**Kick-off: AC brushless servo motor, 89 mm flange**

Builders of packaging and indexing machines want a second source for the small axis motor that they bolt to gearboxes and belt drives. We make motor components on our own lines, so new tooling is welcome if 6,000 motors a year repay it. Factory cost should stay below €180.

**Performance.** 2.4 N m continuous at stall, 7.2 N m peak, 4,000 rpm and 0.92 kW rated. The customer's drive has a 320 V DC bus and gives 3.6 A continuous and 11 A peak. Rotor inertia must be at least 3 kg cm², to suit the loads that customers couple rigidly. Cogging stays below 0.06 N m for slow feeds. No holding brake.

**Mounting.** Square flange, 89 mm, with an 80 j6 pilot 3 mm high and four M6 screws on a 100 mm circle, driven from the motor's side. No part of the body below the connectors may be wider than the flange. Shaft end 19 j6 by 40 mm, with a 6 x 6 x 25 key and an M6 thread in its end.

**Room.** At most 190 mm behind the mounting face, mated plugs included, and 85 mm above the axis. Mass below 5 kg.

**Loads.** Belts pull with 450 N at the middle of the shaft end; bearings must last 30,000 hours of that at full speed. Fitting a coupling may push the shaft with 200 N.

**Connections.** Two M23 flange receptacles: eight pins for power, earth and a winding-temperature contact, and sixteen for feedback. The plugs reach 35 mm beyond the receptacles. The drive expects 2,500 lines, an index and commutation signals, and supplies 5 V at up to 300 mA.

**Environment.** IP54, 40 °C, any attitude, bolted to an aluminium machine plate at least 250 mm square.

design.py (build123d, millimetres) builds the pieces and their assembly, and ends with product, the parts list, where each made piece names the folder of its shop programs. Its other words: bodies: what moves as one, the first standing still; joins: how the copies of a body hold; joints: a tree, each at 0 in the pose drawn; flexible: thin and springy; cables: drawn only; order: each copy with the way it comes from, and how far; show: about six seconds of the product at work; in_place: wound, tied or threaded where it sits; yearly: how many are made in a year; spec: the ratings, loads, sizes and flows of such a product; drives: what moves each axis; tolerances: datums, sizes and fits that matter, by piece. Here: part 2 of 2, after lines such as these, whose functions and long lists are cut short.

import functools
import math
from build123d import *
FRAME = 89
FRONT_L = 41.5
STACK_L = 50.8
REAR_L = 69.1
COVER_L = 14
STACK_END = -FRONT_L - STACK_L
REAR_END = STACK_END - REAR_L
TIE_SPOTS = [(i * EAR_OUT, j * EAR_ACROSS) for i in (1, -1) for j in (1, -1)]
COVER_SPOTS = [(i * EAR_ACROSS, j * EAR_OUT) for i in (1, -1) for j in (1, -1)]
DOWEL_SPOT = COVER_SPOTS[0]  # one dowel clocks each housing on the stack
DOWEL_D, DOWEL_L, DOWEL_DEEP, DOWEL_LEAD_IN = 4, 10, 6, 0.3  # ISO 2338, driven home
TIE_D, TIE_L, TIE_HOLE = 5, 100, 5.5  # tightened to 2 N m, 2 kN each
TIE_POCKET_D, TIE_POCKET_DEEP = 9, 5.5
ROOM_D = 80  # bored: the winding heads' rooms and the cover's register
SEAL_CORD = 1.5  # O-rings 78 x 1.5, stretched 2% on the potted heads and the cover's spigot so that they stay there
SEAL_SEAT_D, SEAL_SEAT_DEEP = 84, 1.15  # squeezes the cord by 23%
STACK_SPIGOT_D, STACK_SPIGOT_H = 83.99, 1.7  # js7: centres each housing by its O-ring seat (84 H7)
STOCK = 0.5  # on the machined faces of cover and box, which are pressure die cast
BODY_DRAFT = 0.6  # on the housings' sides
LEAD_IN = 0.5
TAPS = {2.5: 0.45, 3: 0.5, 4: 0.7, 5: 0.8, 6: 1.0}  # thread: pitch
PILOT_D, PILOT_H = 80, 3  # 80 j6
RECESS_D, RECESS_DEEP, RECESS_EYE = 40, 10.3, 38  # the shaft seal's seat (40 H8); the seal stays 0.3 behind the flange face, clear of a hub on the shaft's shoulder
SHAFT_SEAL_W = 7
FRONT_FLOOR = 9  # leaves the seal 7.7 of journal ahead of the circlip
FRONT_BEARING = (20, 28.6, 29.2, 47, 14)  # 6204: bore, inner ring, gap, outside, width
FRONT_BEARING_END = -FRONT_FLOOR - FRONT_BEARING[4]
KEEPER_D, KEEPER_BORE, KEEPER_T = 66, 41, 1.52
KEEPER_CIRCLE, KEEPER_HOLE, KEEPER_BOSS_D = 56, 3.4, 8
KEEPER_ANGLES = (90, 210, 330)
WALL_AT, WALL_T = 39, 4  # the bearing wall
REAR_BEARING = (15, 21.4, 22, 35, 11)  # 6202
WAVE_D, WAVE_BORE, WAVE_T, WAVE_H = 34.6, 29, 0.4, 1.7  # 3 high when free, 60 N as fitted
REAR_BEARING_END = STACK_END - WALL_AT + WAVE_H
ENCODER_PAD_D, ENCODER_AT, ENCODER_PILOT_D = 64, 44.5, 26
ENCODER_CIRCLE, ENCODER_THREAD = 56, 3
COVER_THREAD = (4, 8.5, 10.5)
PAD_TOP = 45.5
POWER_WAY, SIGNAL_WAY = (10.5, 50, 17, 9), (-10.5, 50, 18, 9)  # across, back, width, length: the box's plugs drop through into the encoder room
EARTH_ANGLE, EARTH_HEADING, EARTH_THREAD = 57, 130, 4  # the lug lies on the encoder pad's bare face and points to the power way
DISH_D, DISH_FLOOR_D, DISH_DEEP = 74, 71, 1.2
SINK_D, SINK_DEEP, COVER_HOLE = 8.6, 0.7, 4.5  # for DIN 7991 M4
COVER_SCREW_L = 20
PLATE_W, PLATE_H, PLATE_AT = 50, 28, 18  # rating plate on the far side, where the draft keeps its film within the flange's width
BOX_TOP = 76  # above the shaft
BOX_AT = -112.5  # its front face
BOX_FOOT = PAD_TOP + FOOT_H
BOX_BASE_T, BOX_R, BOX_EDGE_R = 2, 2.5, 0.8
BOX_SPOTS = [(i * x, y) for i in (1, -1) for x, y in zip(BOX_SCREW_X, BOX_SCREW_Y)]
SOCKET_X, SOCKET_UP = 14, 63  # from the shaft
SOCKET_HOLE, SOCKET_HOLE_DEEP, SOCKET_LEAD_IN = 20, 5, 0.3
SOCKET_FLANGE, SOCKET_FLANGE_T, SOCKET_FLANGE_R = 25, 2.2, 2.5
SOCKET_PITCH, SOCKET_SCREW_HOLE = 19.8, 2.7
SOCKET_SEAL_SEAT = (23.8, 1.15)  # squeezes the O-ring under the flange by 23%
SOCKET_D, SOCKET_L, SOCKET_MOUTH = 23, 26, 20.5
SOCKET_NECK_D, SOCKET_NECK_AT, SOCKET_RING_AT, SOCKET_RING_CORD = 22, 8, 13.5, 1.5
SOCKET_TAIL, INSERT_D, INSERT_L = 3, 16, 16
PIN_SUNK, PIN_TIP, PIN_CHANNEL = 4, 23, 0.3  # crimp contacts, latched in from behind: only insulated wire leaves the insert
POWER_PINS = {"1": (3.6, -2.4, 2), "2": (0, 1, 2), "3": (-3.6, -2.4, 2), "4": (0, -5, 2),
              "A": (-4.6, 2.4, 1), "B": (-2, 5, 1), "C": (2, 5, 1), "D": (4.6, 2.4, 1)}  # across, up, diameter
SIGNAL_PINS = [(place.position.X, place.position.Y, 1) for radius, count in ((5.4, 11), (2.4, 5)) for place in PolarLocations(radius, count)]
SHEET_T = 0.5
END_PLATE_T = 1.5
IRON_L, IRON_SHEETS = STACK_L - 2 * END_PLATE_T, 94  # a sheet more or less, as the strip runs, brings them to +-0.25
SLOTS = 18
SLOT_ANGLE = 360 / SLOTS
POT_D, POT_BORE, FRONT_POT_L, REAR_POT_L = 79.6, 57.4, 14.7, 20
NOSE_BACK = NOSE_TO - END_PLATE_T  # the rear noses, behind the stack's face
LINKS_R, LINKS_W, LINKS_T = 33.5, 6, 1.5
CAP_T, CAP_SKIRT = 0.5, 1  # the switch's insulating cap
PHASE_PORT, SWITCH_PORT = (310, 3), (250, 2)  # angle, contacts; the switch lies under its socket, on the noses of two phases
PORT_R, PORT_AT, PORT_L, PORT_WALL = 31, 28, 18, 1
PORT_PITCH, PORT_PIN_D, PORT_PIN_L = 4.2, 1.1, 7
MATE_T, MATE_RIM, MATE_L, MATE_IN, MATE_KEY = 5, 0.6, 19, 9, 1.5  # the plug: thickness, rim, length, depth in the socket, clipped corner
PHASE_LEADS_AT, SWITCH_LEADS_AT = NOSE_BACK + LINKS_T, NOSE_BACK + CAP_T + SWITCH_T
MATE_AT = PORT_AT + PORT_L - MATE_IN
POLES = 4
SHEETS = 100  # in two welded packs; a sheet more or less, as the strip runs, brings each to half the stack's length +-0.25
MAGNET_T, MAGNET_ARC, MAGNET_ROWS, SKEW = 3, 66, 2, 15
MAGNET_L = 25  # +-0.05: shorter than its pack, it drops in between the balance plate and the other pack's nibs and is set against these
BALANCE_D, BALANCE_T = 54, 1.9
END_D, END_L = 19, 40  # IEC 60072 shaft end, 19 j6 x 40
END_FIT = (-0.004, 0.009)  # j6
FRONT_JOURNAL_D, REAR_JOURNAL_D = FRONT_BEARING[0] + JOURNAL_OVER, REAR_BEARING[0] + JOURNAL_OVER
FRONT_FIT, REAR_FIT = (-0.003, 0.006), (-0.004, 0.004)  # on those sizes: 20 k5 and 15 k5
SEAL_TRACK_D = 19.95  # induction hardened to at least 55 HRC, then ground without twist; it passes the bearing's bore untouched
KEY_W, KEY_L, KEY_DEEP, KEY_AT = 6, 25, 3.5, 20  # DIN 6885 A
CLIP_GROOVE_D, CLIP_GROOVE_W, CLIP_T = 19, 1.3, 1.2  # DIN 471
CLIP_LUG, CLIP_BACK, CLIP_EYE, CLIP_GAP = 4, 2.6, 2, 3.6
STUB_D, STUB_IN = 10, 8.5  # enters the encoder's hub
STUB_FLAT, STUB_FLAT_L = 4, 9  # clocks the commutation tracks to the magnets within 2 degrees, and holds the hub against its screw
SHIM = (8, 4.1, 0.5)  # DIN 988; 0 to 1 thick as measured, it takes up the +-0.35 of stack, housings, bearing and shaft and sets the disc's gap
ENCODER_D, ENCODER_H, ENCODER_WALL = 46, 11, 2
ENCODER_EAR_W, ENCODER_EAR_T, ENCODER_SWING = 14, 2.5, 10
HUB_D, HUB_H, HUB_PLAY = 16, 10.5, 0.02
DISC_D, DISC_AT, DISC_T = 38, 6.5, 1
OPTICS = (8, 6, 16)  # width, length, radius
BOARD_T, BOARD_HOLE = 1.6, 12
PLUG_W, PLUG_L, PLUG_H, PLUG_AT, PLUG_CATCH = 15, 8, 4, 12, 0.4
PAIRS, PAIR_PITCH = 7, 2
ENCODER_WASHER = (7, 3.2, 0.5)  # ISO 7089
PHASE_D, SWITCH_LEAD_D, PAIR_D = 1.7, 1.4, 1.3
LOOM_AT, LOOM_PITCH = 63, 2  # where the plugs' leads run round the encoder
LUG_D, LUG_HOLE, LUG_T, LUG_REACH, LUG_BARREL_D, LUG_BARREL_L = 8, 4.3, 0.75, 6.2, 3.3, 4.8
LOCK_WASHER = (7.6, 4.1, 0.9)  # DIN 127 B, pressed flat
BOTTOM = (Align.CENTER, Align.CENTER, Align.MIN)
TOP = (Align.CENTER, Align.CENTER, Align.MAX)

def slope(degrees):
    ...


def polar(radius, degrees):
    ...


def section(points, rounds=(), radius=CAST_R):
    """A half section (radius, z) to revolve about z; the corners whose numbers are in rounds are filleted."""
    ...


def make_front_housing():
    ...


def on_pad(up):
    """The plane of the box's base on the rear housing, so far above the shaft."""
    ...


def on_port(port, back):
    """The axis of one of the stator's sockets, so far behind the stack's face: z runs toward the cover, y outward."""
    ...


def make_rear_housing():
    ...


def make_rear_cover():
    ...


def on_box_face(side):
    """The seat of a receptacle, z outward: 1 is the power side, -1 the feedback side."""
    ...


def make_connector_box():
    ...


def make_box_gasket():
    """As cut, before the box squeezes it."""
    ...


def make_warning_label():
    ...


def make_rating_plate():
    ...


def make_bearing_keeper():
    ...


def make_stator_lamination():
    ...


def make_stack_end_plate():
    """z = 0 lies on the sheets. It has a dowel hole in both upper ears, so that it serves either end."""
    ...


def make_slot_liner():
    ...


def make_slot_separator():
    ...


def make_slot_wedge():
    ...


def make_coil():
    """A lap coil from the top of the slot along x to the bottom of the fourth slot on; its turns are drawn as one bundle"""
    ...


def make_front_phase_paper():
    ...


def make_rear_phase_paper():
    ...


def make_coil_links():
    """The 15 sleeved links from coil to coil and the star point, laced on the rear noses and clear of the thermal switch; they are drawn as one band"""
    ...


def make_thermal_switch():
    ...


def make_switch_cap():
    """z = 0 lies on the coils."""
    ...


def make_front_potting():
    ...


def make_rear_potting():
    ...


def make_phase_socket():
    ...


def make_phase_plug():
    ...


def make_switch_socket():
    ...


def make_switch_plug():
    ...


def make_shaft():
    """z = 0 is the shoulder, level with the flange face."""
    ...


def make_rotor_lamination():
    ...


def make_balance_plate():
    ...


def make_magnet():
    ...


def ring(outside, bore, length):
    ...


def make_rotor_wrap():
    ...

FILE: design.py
# ======== Bought: bearings, rings, key and screws

def race(bearing, play):
    """The crown of the balls, which runs in the outer ring's groove; the balls are drawn as one ring"""
    with BuildPart() as crown:
        with Locations((0, 0, bearing[4] / 2)):
            Torus(bearing[1] / 2 - 1, 2 + play)
    return crown.part


def make_inner_ring(bearing):
    with BuildPart() as inner:
        add(ring(bearing[1], bearing[0], bearing[4]))
        add(race(bearing, 0))
    return inner.part


def make_outer_ring(bearing):
    with BuildPart() as outer:
        add(ring(bearing[3], bearing[2], bearing[4]))
        chamfer(outer.edges().filter_by(GeomType.CIRCLE).group_by(SortBy.RADIUS)[-1], 0.3)
        add(race(bearing, 0.02), mode=Mode.SUBTRACT)
    return outer.part


def make_wave_washer():
    wave = (WAVE_H - WAVE_T) / 2
    rims = [Edge.make_spline([(*polar(d / 2, a), wave + wave * math.cos(math.radians(3 * a))) for a in range(0, 360, 10)], periodic=True) for d in (WAVE_BORE, WAVE_D)]
    with BuildPart() as washer:
        extrude(Face.make_surface_from_curves(*rims), amount=WAVE_T, dir=(0, 0, 1))
    return washer.part


def make_circlip():
    inner, across = CLIP_GROOVE_D / 2, (CLIP_GAP + CLIP_LUG) / 2
    with BuildPart() as clip:
        with BuildSketch() as flat:
            with Locations((0, 0.2 * CLIP_BACK)):
                Circle(inner + 0.8 * CLIP_BACK)
            with Locations((-across, -0.6 * inner), (across, -0.6 * inner)):
                Rectangle(CLIP_LUG, inner + CLIP_LUG, align=(Align.CENTER, Align.MAX))
            Circle(inner + CLIP_LUG, mode=Mode.INTERSECT)
            Circle(inner, mode=Mode.SUBTRACT)
            Rectangle(CLIP_GAP, inner + 2 * CLIP_LUG, align=(Align.CENTER, Align.MAX), mode=Mode.SUBTRACT)
            fillet(flat.vertices(), 0.15 * CLIP_BACK)
            down = math.sqrt((inner + CLIP_LUG - CLIP_EYE) ** 2 - across**2)
            with Locations((-across, -down), (across, -down)):
                Circle(CLIP_EYE / 2, mode=Mode.SUBTRACT)
        extrude(amount=CLIP_T)
    return clip.part


def make_o_ring(bore, cord):
    with BuildPart() as seal:
        Torus((bore + cord) / 2, cord / 2)
    return seal.part


def make_shaft_seal():
    """z = 0 is its back. The lip faces out and is drawn just clear of the shaft"""
    outside, wide, lip = RECESS_D / 2, SHAFT_SEAL_W, SEAL_TRACK_D / 2 + 0.02
    with BuildPart() as seal:
        revolve(section([(lip + 1.5, 0), (outside, 0), (outside, wide), (outside - 2.5, wide), (outside - 2.5, 2), (lip + 3, 2),
                         (lip + 2.5, wide - 1), (lip + 1, wide - 1), (lip, wide - 2.2), (lip + 1.5, 1)]), Axis.Z)
    return seal.part


def make_key():
    with BuildPart() as key:
        with BuildSketch():
            SlotOverall(KEY_L, KEY_W)
        extrude(amount=KEY_W)
        chamfer(key.edges().group_by(Axis.Z)[0] + key.edges().group_by(Axis.Z)[-1], 0.3)
    return key.part


def make_dowel():
    with BuildPart() as dowel:
        Cylinder(DOWEL_D / 2, DOWEL_L, align=BOTTOM)
        chamfer(dowel.edges().filter_by(GeomType.CIRCLE), 0.1 * DOWEL_D)
    return dowel.part


def socket_screw(d, length, head, key, key_deep):
    """head: its half section from the shank to the rim of its top."""
    top, tip = head[-1][1], 0.12 * d
    with BuildPart() as screw:
        revolve(section([(0, -length), (d / 2 - tip, -length), (d / 2, tip - length), *head, (0, top)]), Axis.Z)
        with BuildSketch(Plane.XY.offset(top)):
            RegularPolygon(key / 2, 6, major_radius=False)
        extrude(amount=-key_deep, mode=Mode.SUBTRACT)
    return screw.part


def make_cap_screw(d, length):
    rim, key = {3: (2.75, 2.5), 4: (3.5, 3), 5: (4.25, 4)}[d]  # ISO 4762
    return socket_screw(d, length, [(d / 2, 0), (rim, 0), (rim, 0.9 * d), (rim - 0.1 * d, d)], key, 0.55 * d)


def make_countersunk_screw(d, length):
    land = 0.3  # DIN 7991: the head is 2 d across
    return socket_screw(d, length, [(d / 2, -d / 2 - land), (d, -land), (d, 0)], 2.5, 1.8)


def make_button_screw(d, length):
    rim, high, key = {2.5: (2.35, 1.4, 1.5), 3: (2.85, 1.65, 2)}[d]  # ISO 7380
    with BuildPart() as screw:
        with BuildSketch(Plane.XZ):
            with BuildLine():
                Polyline((0.45 * rim, high), (0, high), (0, -length), (0.38 * d, -length), (d / 2, 0.12 * d - length), (d / 2, 0), (rim, 0), (rim, 0.15 * high))
                RadiusArc((rim, 0.15 * high), (0.45 * rim, high), -d)
            make_face()
        revolve(axis=Axis.Z)
        with BuildSketch(Plane.XY.offset(high)):
            RegularPolygon(key / 2, 6, major_radius=False)
        extrude(amount=-0.63 * high, mode=Mode.SUBTRACT)
    return screw.part


def make_pan_screw(d, length):
    rim, high = {3: (2.8, 2.4), 4: (4, 3.1)}[d]  # ISO 7045
    with BuildPart() as screw:
        revolve(section([(0, -length), (0.38 * d, -length), (d / 2, 0.12 * d - length), (d / 2, 0), (rim, 0), (rim, high), (0, high)], rounds=(5,), radius=0.55 * high), Axis.Z)
        with BuildSketch(Plane.XY.offset(high)):
            Rectangle(d, 0.25 * d)
            Rectangle(0.25 * d, d)
        extrude(amount=-0.6 * high, mode=Mode.SUBTRACT)
    return screw.part


def make_encoder_shim():
    return ring(*SHIM)


def make_encoder_washer():
    return ring(*ENCODER_WASHER)


def make_lock_washer():
    with BuildPart() as washer:
        add(ring(*LOCK_WASHER))
        with Locations(Pos(LOCK_WASHER[0] / 2, 0, LOCK_WASHER[2] / 2) * Rot(30, 0, 0)):
            Box(LOCK_WASHER[0] / 2, 0.3, 4 * LOCK_WASHER[2], mode=Mode.SUBTRACT)  # the split
    return washer.part


def make_earth_lug():
    with BuildPart() as lug:
        with BuildSketch():
            Circle(LUG_D / 2)
            Rectangle(LUG_REACH + 0.6, 0.85 * LUG_BARREL_D, align=(Align.MIN, Align.CENTER))
            Circle(LUG_HOLE / 2, mode=Mode.SUBTRACT)
        extrude(amount=LUG_T)
        with BuildSketch(Plane.YZ.offset(LUG_REACH)):
            with Locations((0, LUG_BARREL_D / 2 + 0.1)):
                Circle(LUG_BARREL_D / 2)
                Circle(LUG_BARREL_D / 2 - LUG_T, mode=Mode.SUBTRACT)
        extrude(amount=LUG_BARREL_L)
    return lug.part


# ======== Bought: encoder. z = 0 is its mounting face, z runs toward the cover

def make_encoder_body():
    width, length, reach = OPTICS
    with BuildPart() as body:
        with BuildSketch():
            SlotOverall(ENCODER_PAD_D, ENCODER_EAR_W)
            for middle in (0, 180):  # slots, to trim the commutation angle
                SlotArc(CenterArc((0, 0), ENCODER_CIRCLE / 2, middle - ENCODER_SWING / 2, ENCODER_SWING), 3.2, mode=Mode.SUBTRACT)
        extrude(amount=ENCODER_EAR_T)
        Cylinder(ENCODER_D / 2, ENCODER_H, align=BOTTOM)
        Cylinder(ENCODER_PILOT_D / 2 - 0.03, 1.5, align=TOP)
        with Locations((0, 0, ENCODER_EAR_T)):
            Cylinder(ENCODER_D / 2 - ENCODER_WALL, ENCODER_H, align=BOTTOM, mode=Mode.SUBTRACT)
        Hole(HUB_D / 2 + 1)
        with Locations((0, -reach, ENCODER_EAR_T)):
            Box(width, length, DISC_AT - ENCODER_EAR_T - 1, align=BOTTOM)  # light source and lens
    return body.part


def make_encoder_hub():
    with BuildPart() as hub:
        revolve(section([(STUB_D / 2 + HUB_PLAY + LEAD_IN, 1), (HUB_D / 2, 1), (HUB_D / 2, HUB_H), (2.25, HUB_H), (2.25, STUB_IN),
                         (STUB_D / 2 + HUB_PLAY, STUB_IN), (STUB_D / 2 + HUB_PLAY, 1 + LEAD_IN)]), Axis.Z)
        with Locations((0, STUB_FLAT + HUB_PLAY, 1 + LEAD_IN)):
            Box(STUB_D - 2, STUB_D / 2 - STUB_FLAT + 1, STUB_IN - 1, align=(Align.CENTER, Align.MIN, Align.MIN))  # the bore's flat, in line with the index
    return hub.part


def make_encoder_disc():
    return ring(DISC_D, HUB_D, DISC_T)


def make_encoder_board():
    """z = 0 is its underside."""
    width, length, reach = OPTICS
    with BuildPart() as board:
        add(ring(ENCODER_D, BOARD_HOLE, BOARD_T))
        with Locations((0, -reach, 0)):
            Box(width, length, ENCODER_H - DISC_AT - DISC_T - 0.5, align=TOP)
        with Locations(*[(x, y, BOARD_T) for x, y in ((13, -3), (-13, -3))]):
            Box(4, 10, 1.5, align=BOTTOM)  # line drivers
        with Locations((0, -14, BOARD_T)):
            Box(7, 7, 1, align=BOTTOM)  # signal conditioner
        # Shrouded header with a keyway
        with Locations((0, PLUG_AT - 2, BOARD_T)):
            Box(PLUG_W + 2, PLUG_L - 1, PLUG_H + 1.6, align=(Align.CENTER, Align.MIN, Align.MIN))
        with Locations((0, PLUG_AT, BOARD_T + 0.8)):
            add(make_encoder_plug(0.05), mode=Mode.SUBTRACT)
    return board.part


def make_encoder_plug(play=0.0):
    with BuildPart() as plug:
        Box(PLUG_W + 2 * play, PLUG_L, PLUG_H + play, align=(Align.CENTER, Align.MIN, Align.MIN))
        Box(3 + 2 * play, PLUG_L, PLUG_H + 0.8, align=(Align.CENTER, Align.MIN, Align.MIN))  # key
        with BuildSketch():  # a ramped catch on each side
            Polygon((PLUG_W / 2, 1), (PLUG_W / 2 + PLUG_CATCH + play, 3), (PLUG_W / 2, 3 + PLUG_CATCH), align=None)
            mirror(about=Plane.YZ)
        extrude(amount=PLUG_H / 2)
    return plug.part


# ======== Bought: receptacles. z = 0 is the flange's seat, the plug comes from +z

def make_receptacle_base():
    seat, deep = SOCKET_SEAL_SEAT
    with BuildPart() as base:
        with BuildSketch():
            RectangleRounded(SOCKET_FLANGE, SOCKET_FLANGE, SOCKET_FLANGE_R)
            with GridLocations(SOCKET_PITCH, SOCKET_PITCH, 2, 2):
                Circle(SOCKET_SCREW_HOLE / 2, mode=Mode.SUBTRACT)
        extrude(amount=SOCKET_FLANGE_T)
        Cylinder(SOCKET_NECK_D / 2, SOCKET_NECK_AT, align=BOTTOM)
        Cylinder(seat / 2, deep, align=BOTTOM, mode=Mode.SUBTRACT)
        with Locations((0, 0, deep)):
            Cylinder(SOCKET_HOLE / 2 - 0.05, SOCKET_TAIL + deep, align=TOP)
        Hole(INSERT_D / 2)
    return base.part


def make_receptacle_sleeve():
    bore, neck, thread = INSERT_D / 2, SOCKET_NECK_D / 2, SOCKET_D / 2
    groove, lip = thread - SOCKET_RING_CORD, SOCKET_RING_AT + SOCKET_RING_CORD + 0.3
    floor = INSERT_L
    with BuildPart() as sleeve:
        revolve(section([(bore, SOCKET_NECK_AT), (neck, SOCKET_NECK_AT), (neck, SOCKET_RING_AT), (groove, SOCKET_RING_AT), (groove, lip), (thread, lip),
                         (thread, SOCKET_L - LEAD_IN), (thread - LEAD_IN, SOCKET_L), (SOCKET_MOUTH / 2, SOCKET_L), (SOCKET_MOUTH / 2, floor + 0.5),
                         (bore, floor + 0.5)]), Axis.Z)
        with Locations((0, SOCKET_MOUTH / 2, floor)):
            Box(2, 1.6, SOCKET_L - floor - 2, align=BOTTOM)  # key for the plug
    return sleeve.part


def make_receptacle_pins(pins):
    with BuildPart() as contacts:
        for x, y, d in pins:
            with Locations((x, y, PIN_SUNK)):
                Cylinder(d / 2, PIN_TIP - PIN_SUNK, align=BOTTOM)
        fillet(contacts.edges().group_by(Axis.Z)[-1], 0.4)
    return contacts.part


def make_receptacle_insert(pins):
    with BuildPart() as insert:
        Cylinder(INSERT_D / 2, INSERT_L, align=BOTTOM)
        for x, y, d in pins:
            with Locations((x, y)):
                Hole(d / 2)
                Cylinder(d / 2 + PIN_CHANNEL, PIN_SUNK, align=BOTTOM, mode=Mode.SUBTRACT)
    return insert.part


# ======== Places

MOTOR = Plane((0, 0, FRAME / 2), x_dir=(-1, 0, 0), z_dir=(0, 1, 0)).location  # lying on its side, the shaft toward +y
BACKWARD = Rot(0, 180, 0)


def at(z, x=0, y=0):
    return MOTOR * Pos(x, y, z)


STACK = at(-FRONT_L - STACK_L / 2)
REAR = at(STACK_END)
ENCODER = at(STACK_END - ENCODER_AT) * BACKWARD
BOX = REAR * on_pad(BOX_FOOT).location
POWER, FEEDBACK = BOX * on_box_face(1), BOX * on_box_face(-1)
EARTH = REAR * Pos(*polar(ENCODER_CIRCLE / 2, EARTH_ANGLE), -ENCODER_AT) * Rot(0, 0, EARTH_HEADING - 180) * BACKWARD
SWITCH = at(STACK_END - NOSE_BACK, *polar(LINKS_R, SWITCH_PORT[0]))
SLOT_PLACES = [STACK * Rot(0, 0, k * SLOT_ANGLE) for k in range(SLOTS)]
PACK = SHEETS // MAGNET_ROWS
ROW_TURNS = [Rot(0, 0, way * SKEW / 2) for way in (1, -1)]
SEAL_IN = SEAL_SEAT_DEEP / 2


def stacked(length, count, turned_from=math.inf):
    """Places for sheets that fill a length in the middle of the stack, with their insulating coat; from a number on they are turned over."""
    return [STACK * Pos(0, 0, length * (0.5 - (k + 0.5) / count)) * Rot(0, 180 * (k >= turned_from), 0) * Pos(0, 0, -SHEET_T / 2) for k in range(count)]


if __name__ == "__main__":
    stator_sheet, rotor_sheet, liner, wedge, coil = make_stator_lamination(), make_rotor_lamination(), make_slot_liner(), make_slot_wedge(), make_coil()
    end_plate, separator = make_stack_end_plate(), make_slot_separator()
    magnet, balance_plate, dowel, o_ring = make_magnet(), make_balance_plate(), make_dowel(), make_o_ring(POT_D, SEAL_CORD)
    tie_screw, cover_screw = make_cap_screw(TIE_D, TIE_L), make_countersunk_screw(COVER_THREAD[0], COVER_SCREW_L)
    keeper_screw, box_screw, flange_screw, encoder_screw = make_button_screw(3, 8), make_pan_screw(3, 8), make_button_screw(2.5, 6), make_cap_screw(3, 8)
    base, sleeve = make_receptacle_base(), make_receptacle_sleeve()
    socket_seal, encoder_washer = make_o_ring(SOCKET_HOLE, SOCKET_RING_CORD), make_encoder_washer()
    side_face = FRAME / 2 - (REAR_L + STOCK - PLATE_AT) * slope(BODY_DRAFT)
    assembly = Compound(children=[
        MOTOR * make_front_housing(),  # Front housing-1
        REAR * make_rear_housing(),  # Rear housing-1
        at(REAR_END) * make_rear_cover(),  # Rear cover-1
        BOX * make_connector_box(),  # Connector box-1
        REAR * on_pad(PAD_TOP).location * make_box_gasket(),  # Box gasket-1
        *[place * stator_sheet for place in stacked(IRON_L, IRON_SHEETS)],  # Stator lamination
        *[STACK * turn * Pos(0, 0, IRON_L / 2) * end_plate for turn in (Pos(), BACKWARD)],  # Stack end plate
        *[place * liner for place in SLOT_PLACES],  # Slot liner
        *[place * separator for place in SLOT_PLACES],  # Slot separator
        *[place * wedge for place in SLOT_PLACES],  # Slot wedge
        *[place * coil for place in SLOT_PLACES],  # Coil
        STACK * make_front_phase_paper(),  # Front phase paper-1
        STACK * make_rear_phase_paper(),  # Rear phase paper-1
        STACK * make_front_potting(),  # Front potting-1
        STACK * make_rear_potting(),  # Rear potting-1
        at(STACK_END - NOSE_BACK) * make_coil_links(),  # Coil links-1
        SWITCH * make_switch_cap(),  # Switch cap-1
        SWITCH * Pos(0, 0, -CAP_T) * make_thermal_switch(),  # Thermal switch-1
        REAR * on_port(PHASE_PORT, PORT_AT) * make_phase_socket(),  # Phase socket-1
        REAR * on_port(PHASE_PORT, MATE_AT) * make_phase_plug(),  # Phase plug-1
        REAR * on_port(SWITCH_PORT, PORT_AT) * make_switch_socket(),  # Switch socket-1
        REAR * on_port(SWITCH_PORT, MATE_AT) * make_switch_plug(),  # Switch plug-1
        *[at(z, *DOWEL_SPOT) * dowel for z in (DOWEL_DEEP - DOWEL_L - FRONT_L, STACK_END - DOWEL_DEEP)],  # Dowel
        *[at(-TIE_POCKET_DEEP, *spot) * tie_screw for spot in TIE_SPOTS],  # Tie screw
        *[at(z) * o_ring for z in (STACK_SPIGOT_H + SEAL_IN - FRONT_L, STACK_END - STACK_SPIGOT_H - SEAL_IN, REAR_END + SEAL_IN)],  # O-ring
        MOTOR * make_shaft(),  # Shaft-1
        at(KEY_AT, 0, END_D / 2 - KEY_DEEP) * Rot(-90, 0, 90) * make_key(),  # Key-1
        *[place * rotor_sheet for place in stacked(STACK_L, SHEETS, PACK)],  # Rotor lamination
        *[at(z) * balance_plate for z in (-FRONT_L, STACK_END - BALANCE_T)],  # Balance plate
        *[STACK * Pos(0, 0, -row * MAGNET_L) * turn * Rot(0, 0, k * 360 / POLES) * magnet for row, turn in enumerate(ROW_TURNS) for k in range(POLES)],  # Magnet
        at(STACK_END) * make_rotor_wrap(),  # Rotor wrap-1
        at(FRONT_BEARING_END) * make_inner_ring(FRONT_BEARING),  # Front bearing inner ring-1
        at(FRONT_BEARING_END) * make_outer_ring(FRONT_BEARING),  # Front bearing outer ring-1
        at(REAR_BEARING_END) * make_inner_ring(REAR_BEARING),  # Rear bearing inner ring-1
        at(REAR_BEARING_END) * make_outer_ring(REAR_BEARING),  # Rear bearing outer ring-1
        at(-FRONT_FLOOR) * make_circlip(),  # Circlip-1
        at(PILOT_H - RECESS_DEEP) * make_shaft_seal(),  # Shaft seal-1
        at(STACK_END - WALL_AT) * make_wave_washer(),  # Wave washer-1
        at(FRONT_BEARING_END - KEEPER_T) * make_bearing_keeper(),  # Bearing keeper-1
        *[at(FRONT_BEARING_END - KEEPER_T, *polar(KEEPER_CIRCLE / 2, a)) * BACKWARD * keeper_screw for a in KEEPER_ANGLES],  # Keeper screw
        ENCODER * make_encoder_body(),  # Encoder body-1
        ENCODER * make_encoder_hub(),  # Encoder hub-1
        ENCODER * Pos(0, 0, DISC_AT) * make_encoder_disc(),  # Encoder disc-1
        ENCODER * Pos(0, 0, ENCODER_H) * make_encoder_board(),  # Encoder board-1
        ENCODER * Pos(0, PLUG_AT, ENCODER_H + BOARD_T + 0.8) * make_encoder_plug(),  # Encoder plug-1
        ENCODER * Pos(0, 0, HUB_H) * make_cap_screw(4, 10),  # Hub screw-1
        ENCODER * Pos(0, 0, STUB_IN - SHIM[2]) * make_encoder_shim(),  # Encoder shim-1
        *[ENCODER * Pos(i * ENCODER_CIRCLE / 2, 0, ENCODER_EAR_T) * encoder_washer for i in (1, -1)],  # Encoder washer
        *[ENCODER * Pos(i * ENCODER_CIRCLE / 2, 0, ENCODER_EAR_T + ENCODER_WASHER[2]) * encoder_screw for i in (1, -1)],  # Encoder screw
        EARTH * make_earth_lug(),  # Earth lug-1
        EARTH * Pos(0, 0, LUG_T) * make_lock_washer(),  # Lock washer-1
        EARTH * Pos(0, 0, LUG_T + LOCK_WASHER[2]) * make_pan_screw(EARTH_THREAD, 8),  # Earth screw-1
        POWER * base,  # Power receptacle base-1
        POWER * sleeve,  # Power receptacle sleeve-1
        POWER * make_receptacle_insert(POWER_PINS.values()),  # Power receptacle insert-1
        POWER * make_receptacle_pins(POWER_PINS.values()),  # Power receptacle pins-1
        FEEDBACK * base,  # Feedback receptacle base-1
        FEEDBACK * sleeve,  # Feedback receptacle sleeve-1
        FEEDBACK * make_receptacle_insert(SIGNAL_PINS),  # Feedback receptacle insert-1
        FEEDBACK * make_receptacle_pins(SIGNAL_PINS),  # Feedback receptacle pins-1
        *[place * Pos(0, 0, SOCKET_RING_AT + SOCKET_RING_CORD / 2 + 0.15) * socket_seal for place in (POWER, FEEDBACK)],  # Plug seal
        *[place * Pos(0, 0, SOCKET_SEAL_SEAT[1] / 2) * socket_seal for place in (POWER, FEEDBACK)],  # Flange seal
        *[place * spot * Pos(0, 0, SOCKET_FLANGE_T) * flange_screw for place in (POWER, FEEDBACK) for spot in GridLocations(SOCKET_PITCH, SOCKET_PITCH, 2, 2)],  # Receptacle screw
        *[BOX * Pos(x, y, BOX_BASE_T) * box_screw for x, y in BOX_SPOTS],  # Box screw
        *[at(REAR_END - COVER_L + SINK_DEEP + 0.02, *spot) * BACKWARD * cover_screw for spot in COVER_SPOTS],  # Cover screw
        at(REAR_END - COVER_L + DISH_DEEP) * BACKWARD * make_warning_label(),  # Warning label-1
        at(STACK_END - PLATE_AT, -side_face) * Rot(0, BODY_DRAFT - 90, 0) * Rot(0, 0, 90) * make_rating_plate(),  # Rating plate-1
    ])


def copies(name, count):
    return [f"{name}-{k + 1}" for k in range(count)]


def one_by_one(names, way, travel):
    return [{"put": [name], "from": way, "travel": travel} for name in names]


AHEAD, BEHIND, ABOVE = [0, 1, 0], [0, -1, 0], [0, 0, 1]
STATOR_SHEETS, ROTOR_SHEETS = copies("Stator lamination", IRON_SHEETS), copies("Rotor lamination", SHEETS)
WELDED_STACK = ["Stack end plate-1", *STATOR_SHEETS, "Stack end plate-2"]
PACKS = {"front pack": ROTOR_SHEETS[:PACK], "rear pack": ROTOR_SHEETS[PACK:]}
SEPARATORS = copies("Slot separator", SLOTS)
LINERS, WEDGES, COILS, MAGNETS = copies("Slot liner", SLOTS), copies("Slot wedge", SLOTS), copies("Coil", SLOTS), copies("Magnet", POLES * MAGNET_ROWS)
ENCODER_UNIT = "optical kit encoder, 2500 lines, index and 4-pole commutation, hub for a 10 mm D shaft, 5 V 250 mA, line drivers"
POWER_UNIT = "M23 power receptacle, flange mount, 8 crimp pins, 630 V 28 A"
FEEDBACK_UNIT = "M23 signal receptacle, flange mount, 16 crimp pins, 160 V 9 A"
BLACK = "#26272b paint"
PAPER = "#e8dfc0 plastic"


def cable(d, finish, *stations):
    """stations: (point, heading) in the motor's own axes."""
    turn = Rotation(MOTOR.orientation)
    return {"d": d, "finish": finish, "through": [["stator", list((MOTOR * Pos(p)).position), list((turn * Pos(Vector(way).normalized())).position)] for p, way in stations]}


UP, FORE, AFT = (0, 1, 0), (0, 0, 1), (0, 0, -1)


def into_pin(side, pin):
    """Straight up its channel in the insert, to the crimp."""
    return [((side * SOCKET_X + pin[0], SOCKET_UP + pin[1], BOX_AT + z), FORE) for z in (-SOCKET_TAIL, PIN_SUNK)]


def up_the_way(way, across, back):
    """Straight through a cored hole, so far off its middle."""
    return [((way[0] + across, y, STACK_END - way[1] - back), UP) for y in (ROOM_D / 2 - 3, BOX_FOOT)]


def contact(port, k, back):
    return tuple((Pos(0, 0, STACK_END) * on_port(port, back) * Pos((k - (port[1] - 1) / 2) * PORT_PITCH, 0)).position), AFT


def potted_lead(d, colour, port, k, buried):
    return cable(d, f"{colour} plastic", contact(port, k, buried), contact(port, k, PORT_AT))


def plug_lead(d, colour, port, k, angles, way, lane, pin):
    """From a plug, round the encoder past these angles, and through a way to the power receptacle."""
    sense = math.copysign(1, angles[1] - angles[0])
    back = LOOM_AT + LOOM_PITCH * (port[1] - 1 - k if sense > 0 else k)
    loom = [((*polar(PORT_R, a), STACK_END - back), (*polar(sense, a + 90), 0)) for a in angles]
    return cable(d, f"{colour} plastic", contact(port, k, MATE_AT + MATE_L), *loom, *up_the_way(way, *lane), *into_pin(1, POWER_PINS[pin]))


def encoder_pair(k, colour, pin):
    place = k - (PAIRS - 1) / 2
    plug = (place * PAIR_PITCH, PLUG_AT + PLUG_L, STACK_END - ENCODER_AT - ENCODER_H - BOARD_T - 0.8 - PLUG_H / 2)
    return cable(PAIR_D, f"{colour} plastic", (plug, UP), *up_the_way(SIGNAL_WAY, 2 + 1.4 * place, 2), *into_pin(-1, SIGNAL_PINS[pin]))


LUG_END = tuple((MOTOR.inverse() * EARTH * Pos(LUG_REACH + LUG_BARREL_L, 0, LUG_BARREL_D / 2 + 0.1)).position)
PHASE_LEADS = (("black", "4", (-2, 1)), ("brown", "1", (3, 1)), ("blue", "3", (0.5, 1)))  # colour, pin, lane in the way
SWITCH_LEADS = (("A", (-6, -1.5)), ("B", (-4, -1.5)))

# Supply and signals all come from the servo drive in its cabinet, which also holds the fuses, the current limit and the stop circuit (safe torque off). There is no brake and no fan.
#   Power: three-phase PWM from a 320 V DC bus, 3.5 A all day and 10.6 A peak; pins 1 (U), 4 (V), 3 (W), 0.75 mm2 leads through the power way to the phase plug,
#     and from its socket to coils 14, 15 and 13 of the star.
#   Earth: pin 2, 0.75 mm2, to its own lug and screw on the rear housing; stack and box are bonded to that by bare, clamped faces.
#   Thermal switch: the drive's 24 V input, 10 mA; pins A and B. It opens at 155 C; the drive's I2t limit guards against short overloads.
#     Its cap, its double-insulated leads, its own plug and its run through the signal way part it safely from the winding.
#   Encoder: 5 V, 250 mA from the drive; seven twisted pairs (supply, A, B, index, U, V, W) from its plug to the feedback receptacle.
# Each receptacle comes to the box with its leads crimped on and ending in plugs or the lug. These pass its bore, the gasket and the ways
# before the encoder goes in, and are mated from behind in the open encoder room, so nothing is joined inside the box.
# Each pair is drawn as one lead to the first of its two pins, and the 30 mm of slack for plugging is left out
CABLES = [
    *[potted_lead(PHASE_D, colour, PHASE_PORT, k, PHASE_LEADS_AT) for k, (colour, _, _) in enumerate(PHASE_LEADS)],
    *[plug_lead(PHASE_D, colour, PHASE_PORT, k, (333, 375), POWER_WAY, lane, pin) for k, (colour, pin, lane) in enumerate(PHASE_LEADS)],
    *[potted_lead(SWITCH_LEAD_D, "white", SWITCH_PORT, k, SWITCH_LEADS_AT) for k in range(SWITCH_PORT[1])],
    *[plug_lead(SWITCH_LEAD_D, "white", SWITCH_PORT, k, (231, 200, 165), SIGNAL_WAY, lane, pin) for k, (pin, lane) in enumerate(SWITCH_LEADS)],
    cable(PHASE_D, "green plastic", (LUG_END, (*polar(1, EARTH_HEADING), 0)), up_the_way(POWER_WAY, -4, -1)[-1], *into_pin(1, POWER_PINS["2"])),
    *[encoder_pair(k, colour, pin) for k, (colour, pin) in enumerate((("red", 7), ("black", 13), ("yellow", 8), ("blue", 3), ("grey", 2), ("orange", 10), ("violet", 0)))],
]

product = {
    "name": "Brushless AC servo motor, 89 mm flange, 2.4 N m",
    "yearly": 6000,
    "pieces": {
        "Front housing": {"folder": "front_housing", "material": "aluminium A356", "finish": BLACK},  # flange face and pilot stay bare
        "Rear housing": {"folder": "rear_housing", "material": "aluminium A356", "finish": BLACK},
        "Rear cover": {"folder": "rear_cover", "material": "aluminium A380", "finish": "#d4d5d6 paint"},
        "Connector box": {"folder": "connector_box", "material": "aluminium A380", "finish": BLACK},
        "Box gasket": {"folder": "box_gasket", "material": "silicone", "finish": "black rubber"},
        "Stator lamination": {"folder": "stator_lamination", "material": "electrical steel M400-50A", "finish": BLACK},  # only the welded stack's outside is painted
        "Stack end plate": {"folder": "stack_end_plate", "material": "mild steel S235", "finish": BLACK},  # only its rim is painted
        "Slot liner": {"folder": "slot_liner", "material": "PET", "finish": PAPER, "flexible": True},
        "Slot separator": {"folder": "slot_separator", "material": "PET", "finish": PAPER, "flexible": True},
        "Slot wedge": {"folder": "slot_wedge", "material": "PET", "finish": PAPER, "flexible": True},
        "Shaft": {"folder": "shaft", "material": "steel C45", "finish": "bright steel"},
        "Rotor lamination": {"folder": "rotor_lamination", "material": "electrical steel M400-50A", "finish": "steel"},
        "Balance plate": {"folder": "balance_plate", "material": "brass C260", "finish": "brass"},
        "Bearing keeper": {"folder": "bearing_keeper", "material": "steel DC01", "finish": "zinc steel"},
        "Warning label": {"folder": "warning_label", "material": "PET", "finish": "white plastic"},
        "Rating plate": {"folder": "rating_plate", "material": "PET", "finish": "#b9bcc0 plastic"},
        "Coil": {"bought": "enamelled copper winding wire 0.67 mm, 200 C, 28 turns", "material": "copper", "finish": "copper", "grams": 19.4},
        "Coil links": {"bought": "enamelled copper winding wire 0.67 mm in glass-silicone sleeving", "material": "copper", "finish": "copper", "grams": 7},
        "Front phase paper": {"bought": "aramid paper insulating tape 0.25 x 12, 220 C", "material": "aramid paper", "finish": PAPER, "grams": 1},
        "Rear phase paper": {"bought": "aramid paper insulating tape 0.25 x 12, 220 C", "material": "aramid paper", "finish": PAPER, "grams": 1},
        # The two heads are one vacuum fill, which also soaks the slots and seals the stack between its sheets
        "Front potting": {"bought": "filled epoxy potting resin, class H", "material": "epoxy resin", "finish": "#5a2a1c plastic", "grams": 30},
        "Rear potting": {"bought": "filled epoxy potting resin, class H", "material": "epoxy resin", "finish": "#5a2a1c plastic", "grams": 45},

        "Thermal switch": {"bought": "bimetal winding protector, opens at 155 C, 250 V 2.5 A", "material": "steel", "finish": "nickel", "grams": 1},
        "Switch cap": {"bought": "insulating cap for an 8 mm winding protector, two-ply aramid-polyimide, 4 kV", "material": "aramid paper", "finish": PAPER, "grams": 0.1},
        "Phase socket": {"bought": "keyed crimp socket, 3 contacts, 4.2 mm pitch, 600 V 13 A, 150 C", "material": "PPS-GF40", "finish": "black plastic", "grams": 2.6},
        "Phase plug": {"bought": "keyed crimp plug, 3 contacts, 4.2 mm pitch, 600 V 13 A, 150 C", "material": "PPS-GF40", "finish": "black plastic", "grams": 2},
        "Switch socket": {"bought": "keyed crimp socket, 2 contacts, 4.2 mm pitch, 600 V 13 A, 150 C", "material": "PPS-GF40", "finish": "black plastic", "grams": 1.9},
        "Switch plug": {"bought": "keyed crimp plug, 2 contacts, 4.2 mm pitch, 600 V 13 A, 150 C", "material": "PPS-GF40", "finish": "black plastic", "grams": 1.4},
        "Magnet": {"bought": "NdFeB arc magnet N35UH, 180 C, 55 x 49 x 25, 66 degrees", "material": "neodymium magnet", "finish": "nickel", "grams": 16.8},
        "Rotor wrap": {"bought": "resin-impregnated glass banding tape 0.2 x 20", "material": "glass fibre and epoxy", "finish": "#cdbf8a plastic", "grams": 6.5},
        # Both bearings have C3 clearance for their k5 seats, are greased for life with high-temperature polyurea grease and are sealed on both sides (2RS)
        "Front bearing inner ring": {"bought": "BEARING 6204"},
        "Front bearing outer ring": {"bought": "BEARING 6204"},
        "Rear bearing inner ring": {"bought": "BEARING 6202"},
        "Rear bearing outer ring": {"bought": "BEARING 6202"},
        "Circlip": {"bought": "shaft circlip DIN 471 20 x 1.2, groove 19 x 1.3", "material": "spring steel", "finish": "blackened spring steel", "grams": 1.3},
        "Shaft seal": {"bought": "rotary shaft seal DIN 3760, 20 x 40 x 7, FKM", "material": "rubber FKM", "finish": "black rubber", "grams": 12},  # greased at the lip
        "Wave washer": {"bought": "wave spring washer for bearing 6202, 34.6 x 29 x 0.4, 3 high when free, 60 N", "material": "spring steel", "finish": "bright steel", "grams": 0.9, "flexible": True},
        "Key": {"bought": "parallel key DIN6885 A 6 x 6 x 25, steel C45", "material": "steel C45", "finish": "bright steel", "grams": 6.7},
        "Dowel": {"bought": "ISO2338 4x10"},
        "O-ring": {"bought": "ORING 78x1.5", "material": "rubber FKM"},  # drawn stretched
        "Plug seal": {"bought": "ORING 20x1.5", "material": "rubber FKM"},
        "Flange seal": {"bought": "ORING 20x1.5", "material": "rubber FKM"},
        # Every screw but the earth screw goes in with medium threadlocker
        "Tie screw": {"bought": "ISO4762 M5x100", "finish": "blackened steel"},
        "Cover screw": {"bought": "countersunk socket screw DIN 7991 M4 x 20, 10.9", "material": "steel", "finish": "blackened steel", "grams": 2.2,
                        "threads": [{"male": True, "d": 4, "pitch": TAPS[4], "from": [0, 0, -2.3], "to": [0, 0, -COVER_SCREW_L]}]},
        "Box screw": {"bought": "ISO7045 M3x8", "finish": "blackened steel"},
        "Keeper screw": {"bought": "ISO7380 M3x8"},
        "Receptacle screw": {"bought": "ISO7380 M2.5x6", "finish": "blackened steel"},
        "Hub screw": {"bought": "ISO4762 M4x10"},
        "Encoder screw": {"bought": "ISO4762 M3x8"},
        "Encoder washer": {"bought": "ISO7089 M3"},
        "Encoder shim": {"bought": "shim ring 4 x 8 x 0.5, steel, DIN 988", "material": "steel", "finish": "steel", "grams": 0.15},
        "Lock washer": {"bought": "spring lock washer M4, DIN 127 B, 4.1 x 7.6 x 0.9", "material": "spring steel", "finish": "zinc steel", "grams": 0.2},
        "Earth screw": {"bought": "ISO7045 M4x8"},
        "Earth lug": {"bought": "bare crimp ring terminal M4, 0.5-1.5 mm2", "material": "copper, tinned", "finish": "tin", "grams": 0.6},
        "Encoder body": {"bought": ENCODER_UNIT, "material": "PPS-GF40", "finish": "black plastic", "grams": 13},
        "Encoder hub": {"bought": ENCODER_UNIT, "material": "aluminium", "finish": "aluminium", "grams": 3.5},
        "Encoder disc": {"bought": ENCODER_UNIT, "material": "glass", "finish": "clear", "grams": 2.3},
        "Encoder board": {"bought": ENCODER_UNIT, "material": "glass-epoxy board", "finish": "green", "grams": 7},
        "Encoder plug": {"bought": "keyed crimp plug, 2 x 7 contacts, 2 mm pitch, 3 A, 125 C", "material": "PBT-GF30", "finish": "white plastic", "grams": 1},
        "Power receptacle base": {"bought": POWER_UNIT, "material": "zinc", "finish": BLACK, "grams": 15},
        "Power receptacle sleeve": {"bought": POWER_UNIT, "material": "brass, nickel plated", "finish": "nickel", "grams": 17},
        "Power receptacle insert": {"bought": POWER_UNIT, "material": "PA6-GF30 V0", "finish": "black plastic", "grams": 4},
        "Power receptacle pins": {"bought": POWER_UNIT, "material": "brass, gold plated", "finish": "gold", "grams": 3.4},
        "Feedback receptacle base": {"bought": FEEDBACK_UNIT, "material": "zinc", "finish": BLACK, "grams": 15},
        "Feedback receptacle sleeve": {"bought": FEEDBACK_UNIT, "material": "brass, nickel plated", "finish": "nickel", "grams": 17},
        "Feedback receptacle insert": {"bought": FEEDBACK_UNIT, "material": "PA6-GF30 V0", "finish": "black plastic", "grams": 4},
        "Feedback receptacle pins": {"bought": FEEDBACK_UNIT, "material": "brass, gold plated", "finish": "gold", "grams": 2.7},
    },
    "bodies": {
        "stator": ["Front housing-1"],
        "rotor": ["Shaft-1", "Key-1", *ROTOR_SHEETS, *copies("Balance plate", 2), *MAGNETS, "Rotor wrap-1", "Front bearing inner ring-1",
                  "Rear bearing inner ring-1", "Circlip-1", "Encoder hub-1", "Encoder disc-1", "Encoder shim-1", "Hub screw-1"],
    },
    "joins": [
        *[[a, b, "weld"] for a, b in zip(WELDED_STACK, WELDED_STACK[1:])],  # laser seams along the notches
        *[[a, b, "weld"] for pack in PACKS.values() for a, b in zip(pack, pack[1:])],  # laser seams along the nibs
        *[[sheet, "Shaft-1", "press"] for sheet in ROTOR_SHEETS + copies("Balance plate", 2)],
        *[[magnet, ROTOR_SHEETS[(2 * (k // POLES) + 1) * SHEETS // 4], "glue"] for k, magnet in enumerate(MAGNETS)],
        *[["Rotor wrap-1", magnet, "glue"] for magnet in MAGNETS],
        ["Balance plate-1", ROTOR_SHEETS[0], "glue"], ["Balance plate-2", ROTOR_SHEETS[-1], "glue"],  # bonded along with the magnets
        *[[part, resin, "glue"] for part in COILS + LINERS + WEDGES for resin in ("Front potting-1", "Rear potting-1")],
        *[[separator, liner, "glue"] for separator, liner in zip(SEPARATORS, LINERS)],  # by the resin that soaks the slots
        *[[part, "Front potting-1", "glue"] for part in (STATOR_SHEETS[0], "Stack end plate-1", "Front phase paper-1")],
        *[[part, "Rear potting-1", "glue"] for part in (STATOR_SHEETS[-1], "Stack end plate-2", "Rear phase paper-1", "Coil links-1",
                                                        "Switch cap-1", "Thermal switch-1", "Phase socket-1", "Switch socket-1")],
        *[[coil, "Coil links-1", "solder"] for coil in COILS],  # each coil's two ends are brazed to its own two links
        ["Front bearing inner ring-1", "Shaft-1", "press"], ["Rear bearing inner ring-1", "Shaft-1", "press"],  # k5 seats
        ["Key-1", "Shaft-1", "press"],  # tapped in, h9 in P9; the driven hub keeps it there
        ["Circlip-1", "Shaft-1", "snap"], ["Encoder plug-1", "Encoder board-1", "snap"],
        ["Phase plug-1", "Phase socket-1", "snap"], ["Switch plug-1", "Switch socket-1", "snap"],
        ["Shaft seal-1", "Front housing-1", "press"],
        ["Dowel-1", "Front housing-1", "press"], ["Dowel-2", "Rear housing-1", "press"],  # m6 in H7, drawn at nominal size
        ["Warning label-1", "Rear cover-1", "glue"], ["Rating plate-1", "Rear housing-1", "glue"],
    ],
    "joints": [{"name": "shaft", "type": "hinge", "on": "stator", "moves": "rotor", "at": [0, FRONT_BEARING_END, FRAME / 2], "axis": [0, 1, 0]}],
    "drives": [{"joint": "shaft", "by": ["Coil-1", "Magnet-1"], "rated": 2.4, "peak": 7.2, "speed": 24000, "brake": False}],  # all 18 coils on all 8 magnets
    "tolerances": {
        "Shaft": {"features": [{"at": [END_D / 2, 0, KEY_AT], "size": list(END_FIT)},
                               {"at": [FRONT_JOURNAL_D / 2, 0, FRONT_BEARING_END + FRONT_BEARING[4] / 2], "size": list(FRONT_FIT)},
                               {"at": [REAR_JOURNAL_D / 2, 0, REAR_BEARING_END + REAR_BEARING[4] / 2], "size": list(REAR_FIT)}]},
        "Front housing": {"features": [{"at": [SEAL_SEAT_D / 2, 0, STACK_SPIGOT_H - FRONT_L], "size": "H7"}]},
        "Rear housing": {"features": [{"at": [SEAL_SEAT_D / 2, 0, -STACK_SPIGOT_H], "size": "H7"}]},
        "Stack end plate": {"features": [{"at": [STACK_SPIGOT_D / 2, 0, END_PLATE_T + STACK_SPIGOT_H / 2], "size": "js7"}]},
    },
    "cables": CABLES,
    "order": [
        {"group": "wound stator", "steps": [
            {"put": WELDED_STACK[:1]},
            *one_by_one(WELDED_STACK[1:], BEHIND, 5),
            {"put": LINERS, "from": BEHIND, "travel": 60},
            *[{"put": [coil], "in_place": "wound"} for coil in COILS],  # wound on a former and fed in through the slots' mouths
            {"put": SEPARATORS, "in_place": "threaded"},  # each goes in between its slot's two sides
            {"put": WEDGES, "in_place": "threaded"},  # pushed along the slots before the heads are formed
            {"put": ["Front phase paper-1", "Rear phase paper-1"], "in_place": "tied"},
            {"put": ["Coil links-1"], "in_place": "tied"},
            {"put": ["Switch cap-1"], "from": BEHIND, "travel": 10},
            {"put": ["Thermal switch-1"], "from": BEHIND, "travel": 10},
            {"put": ["Front potting-1", "Rear potting-1"], "in_place": "poured"},
            {"put": ["Phase socket-1", "Switch socket-1"], "from": BEHIND, "travel": 10},  # on their leads; the mould's lid sets them into the wet resin
            {"put": ["O-ring-1"], "from": AHEAD, "travel": 20},
            {"put": ["O-ring-2"], "from": BEHIND, "travel": 50}]},
        *[{"group": name, "steps": [{"put": pack[:1]}, *one_by_one(pack[1:], BEHIND, 5)]} for name, pack in PACKS.items()],
        {"group": "rotor", "steps": [
            {"put": ["Shaft-1"]},
            *one_by_one(["Balance plate-1", "@front pack", "@rear pack", "Balance plate-2"], BEHIND, 110),
            *[{"put": [magnet], "from": [-polar(1, k * 360 / POLES)[0], 0, polar(1, k * 360 / POLES)[1]], "travel": 20} for k, magnet in enumerate(MAGNETS)],
            {"put": ["Rotor wrap-1"], "in_place": "wound"},  # then magnetised in a fixture that locates on the keyway, and balanced
            {"put": ["Rear bearing inner ring-1", "Rear bearing outer ring-1"], "from": BEHIND, "travel": 30}]},
        {"group": "rear end", "steps": [
            {"put": ["Rear housing-1"]},
            {"put": ["Wave washer-1", "Dowel-2"], "from": AHEAD, "travel": 45}]},
        {"group": "cover", "steps": [
            {"put": ["Rear cover-1"]},
            {"put": ["O-ring-3"], "from": AHEAD, "travel": 10}]},
        {"group": "box", "steps": [
            {"put": ["Connector box-1"]},
            {"put": copies("Flange seal", 2), "from": AHEAD, "travel": 10},
            *[{"put": [f"{unit} receptacle {part}-1" for part in ("base", "sleeve", "insert", "pins")], "from": AHEAD, "travel": 15} for unit in ("Power", "Feedback")],
            {"put": copies("Plug seal", 2), "from": AHEAD, "travel": 15},
            {"put": copies("Receptacle screw", 8), "from": AHEAD, "travel": 30}]},
        {"put": ["Front housing-1"]},
        {"put": ["Dowel-1"], "from": BEHIND, "travel": 10},
        {"put": ["Front bearing inner ring-1", "Front bearing outer ring-1"], "from": BEHIND, "travel": 40},
        {"put": ["Bearing keeper-1"], "from": BEHIND, "travel": 25},
        {"put": copies("Keeper screw", 3), "from": BEHIND, "travel": 30},
        {"put": ["@rotor"], "from": BEHIND, "travel": 90},
        {"put": ["Circlip-1"], "from": AHEAD, "travel": 50},
        {"put": ["Shaft seal-1"], "from": AHEAD, "travel": 50},  # over a sleeve that covers keyway and shoulder
        {"put": ["@wound stator"], "from": BEHIND, "travel": 125},
        {"put": ["@rear end"], "from": BEHIND, "travel": 60},
        {"put": copies("Tie screw", 4), "from": AHEAD, "travel": 110},
        {"put": ["Box gasket-1"], "from": ABOVE, "travel": 10},
        {"put": ["@box"], "from": ABOVE, "travel": 15},  # its plugs drop into the empty encoder room, and are laid out over the rim
        {"put": copies("Box screw", 4), "from": ABOVE, "travel": 40},
        {"put": ["Encoder shim-1"], "from": BEHIND, "travel": 20},
        {"put": ["Encoder body-1", "Encoder hub-1", "Encoder disc-1", "Encoder board-1"], "from": BEHIND, "travel": 30},
        {"put": copies("Encoder washer", 2), "from": BEHIND, "travel": 25},
        {"put": ["Hub screw-1", *copies("Encoder screw", 2)], "from": BEHIND, "travel": 35},
        *one_by_one(["Earth lug-1", "Lock washer-1", "Earth screw-1"], BEHIND, 35),
        {"put": ["Phase plug-1", "Switch plug-1"], "from": BEHIND, "travel": 35},
        {"put": ["Encoder plug-1"], "path": [[0, 0, 8], [0, -15, 0]]},
        {"put": ["@cover"], "from": BEHIND, "travel": 10},
        {"put": [*copies("Cover screw", 4), "Warning label-1"], "from": BEHIND, "travel": 25},
        {"put": ["Rating plate-1"], "from": [1, 0, 0], "travel": 10},
        {"put": ["Key-1"], "from": ABOVE, "travel": 10},
    ],
    "show": [{"move": {"shaft": 90}, "seconds": 0.8}, {"move": {"shaft": 180}, "seconds": 0.8},
             {"move": {"shaft": 1080}, "seconds": 2.4, "steady": True}, {"move": {"shaft": 0}, "seconds": 2}],
    "spec": {"size": [FRAME, END_L + COVER_L - REAR_END, FRAME / 2 + BOX_TOP], "grams": 4400, "mates": [["Front housing-1", "PCD 100"], ["Shaft-1", "M6"]],
             "volts": 320, "watts": 920, "ip": 54,
             "loads": [{"on": "Shaft-1", "newtons": 450, "way": [0, 0, -1], "at": [0, KEY_AT, FRAME / 2]}, {"joint": "shaft", "newton_metres": 7.2}]},
}
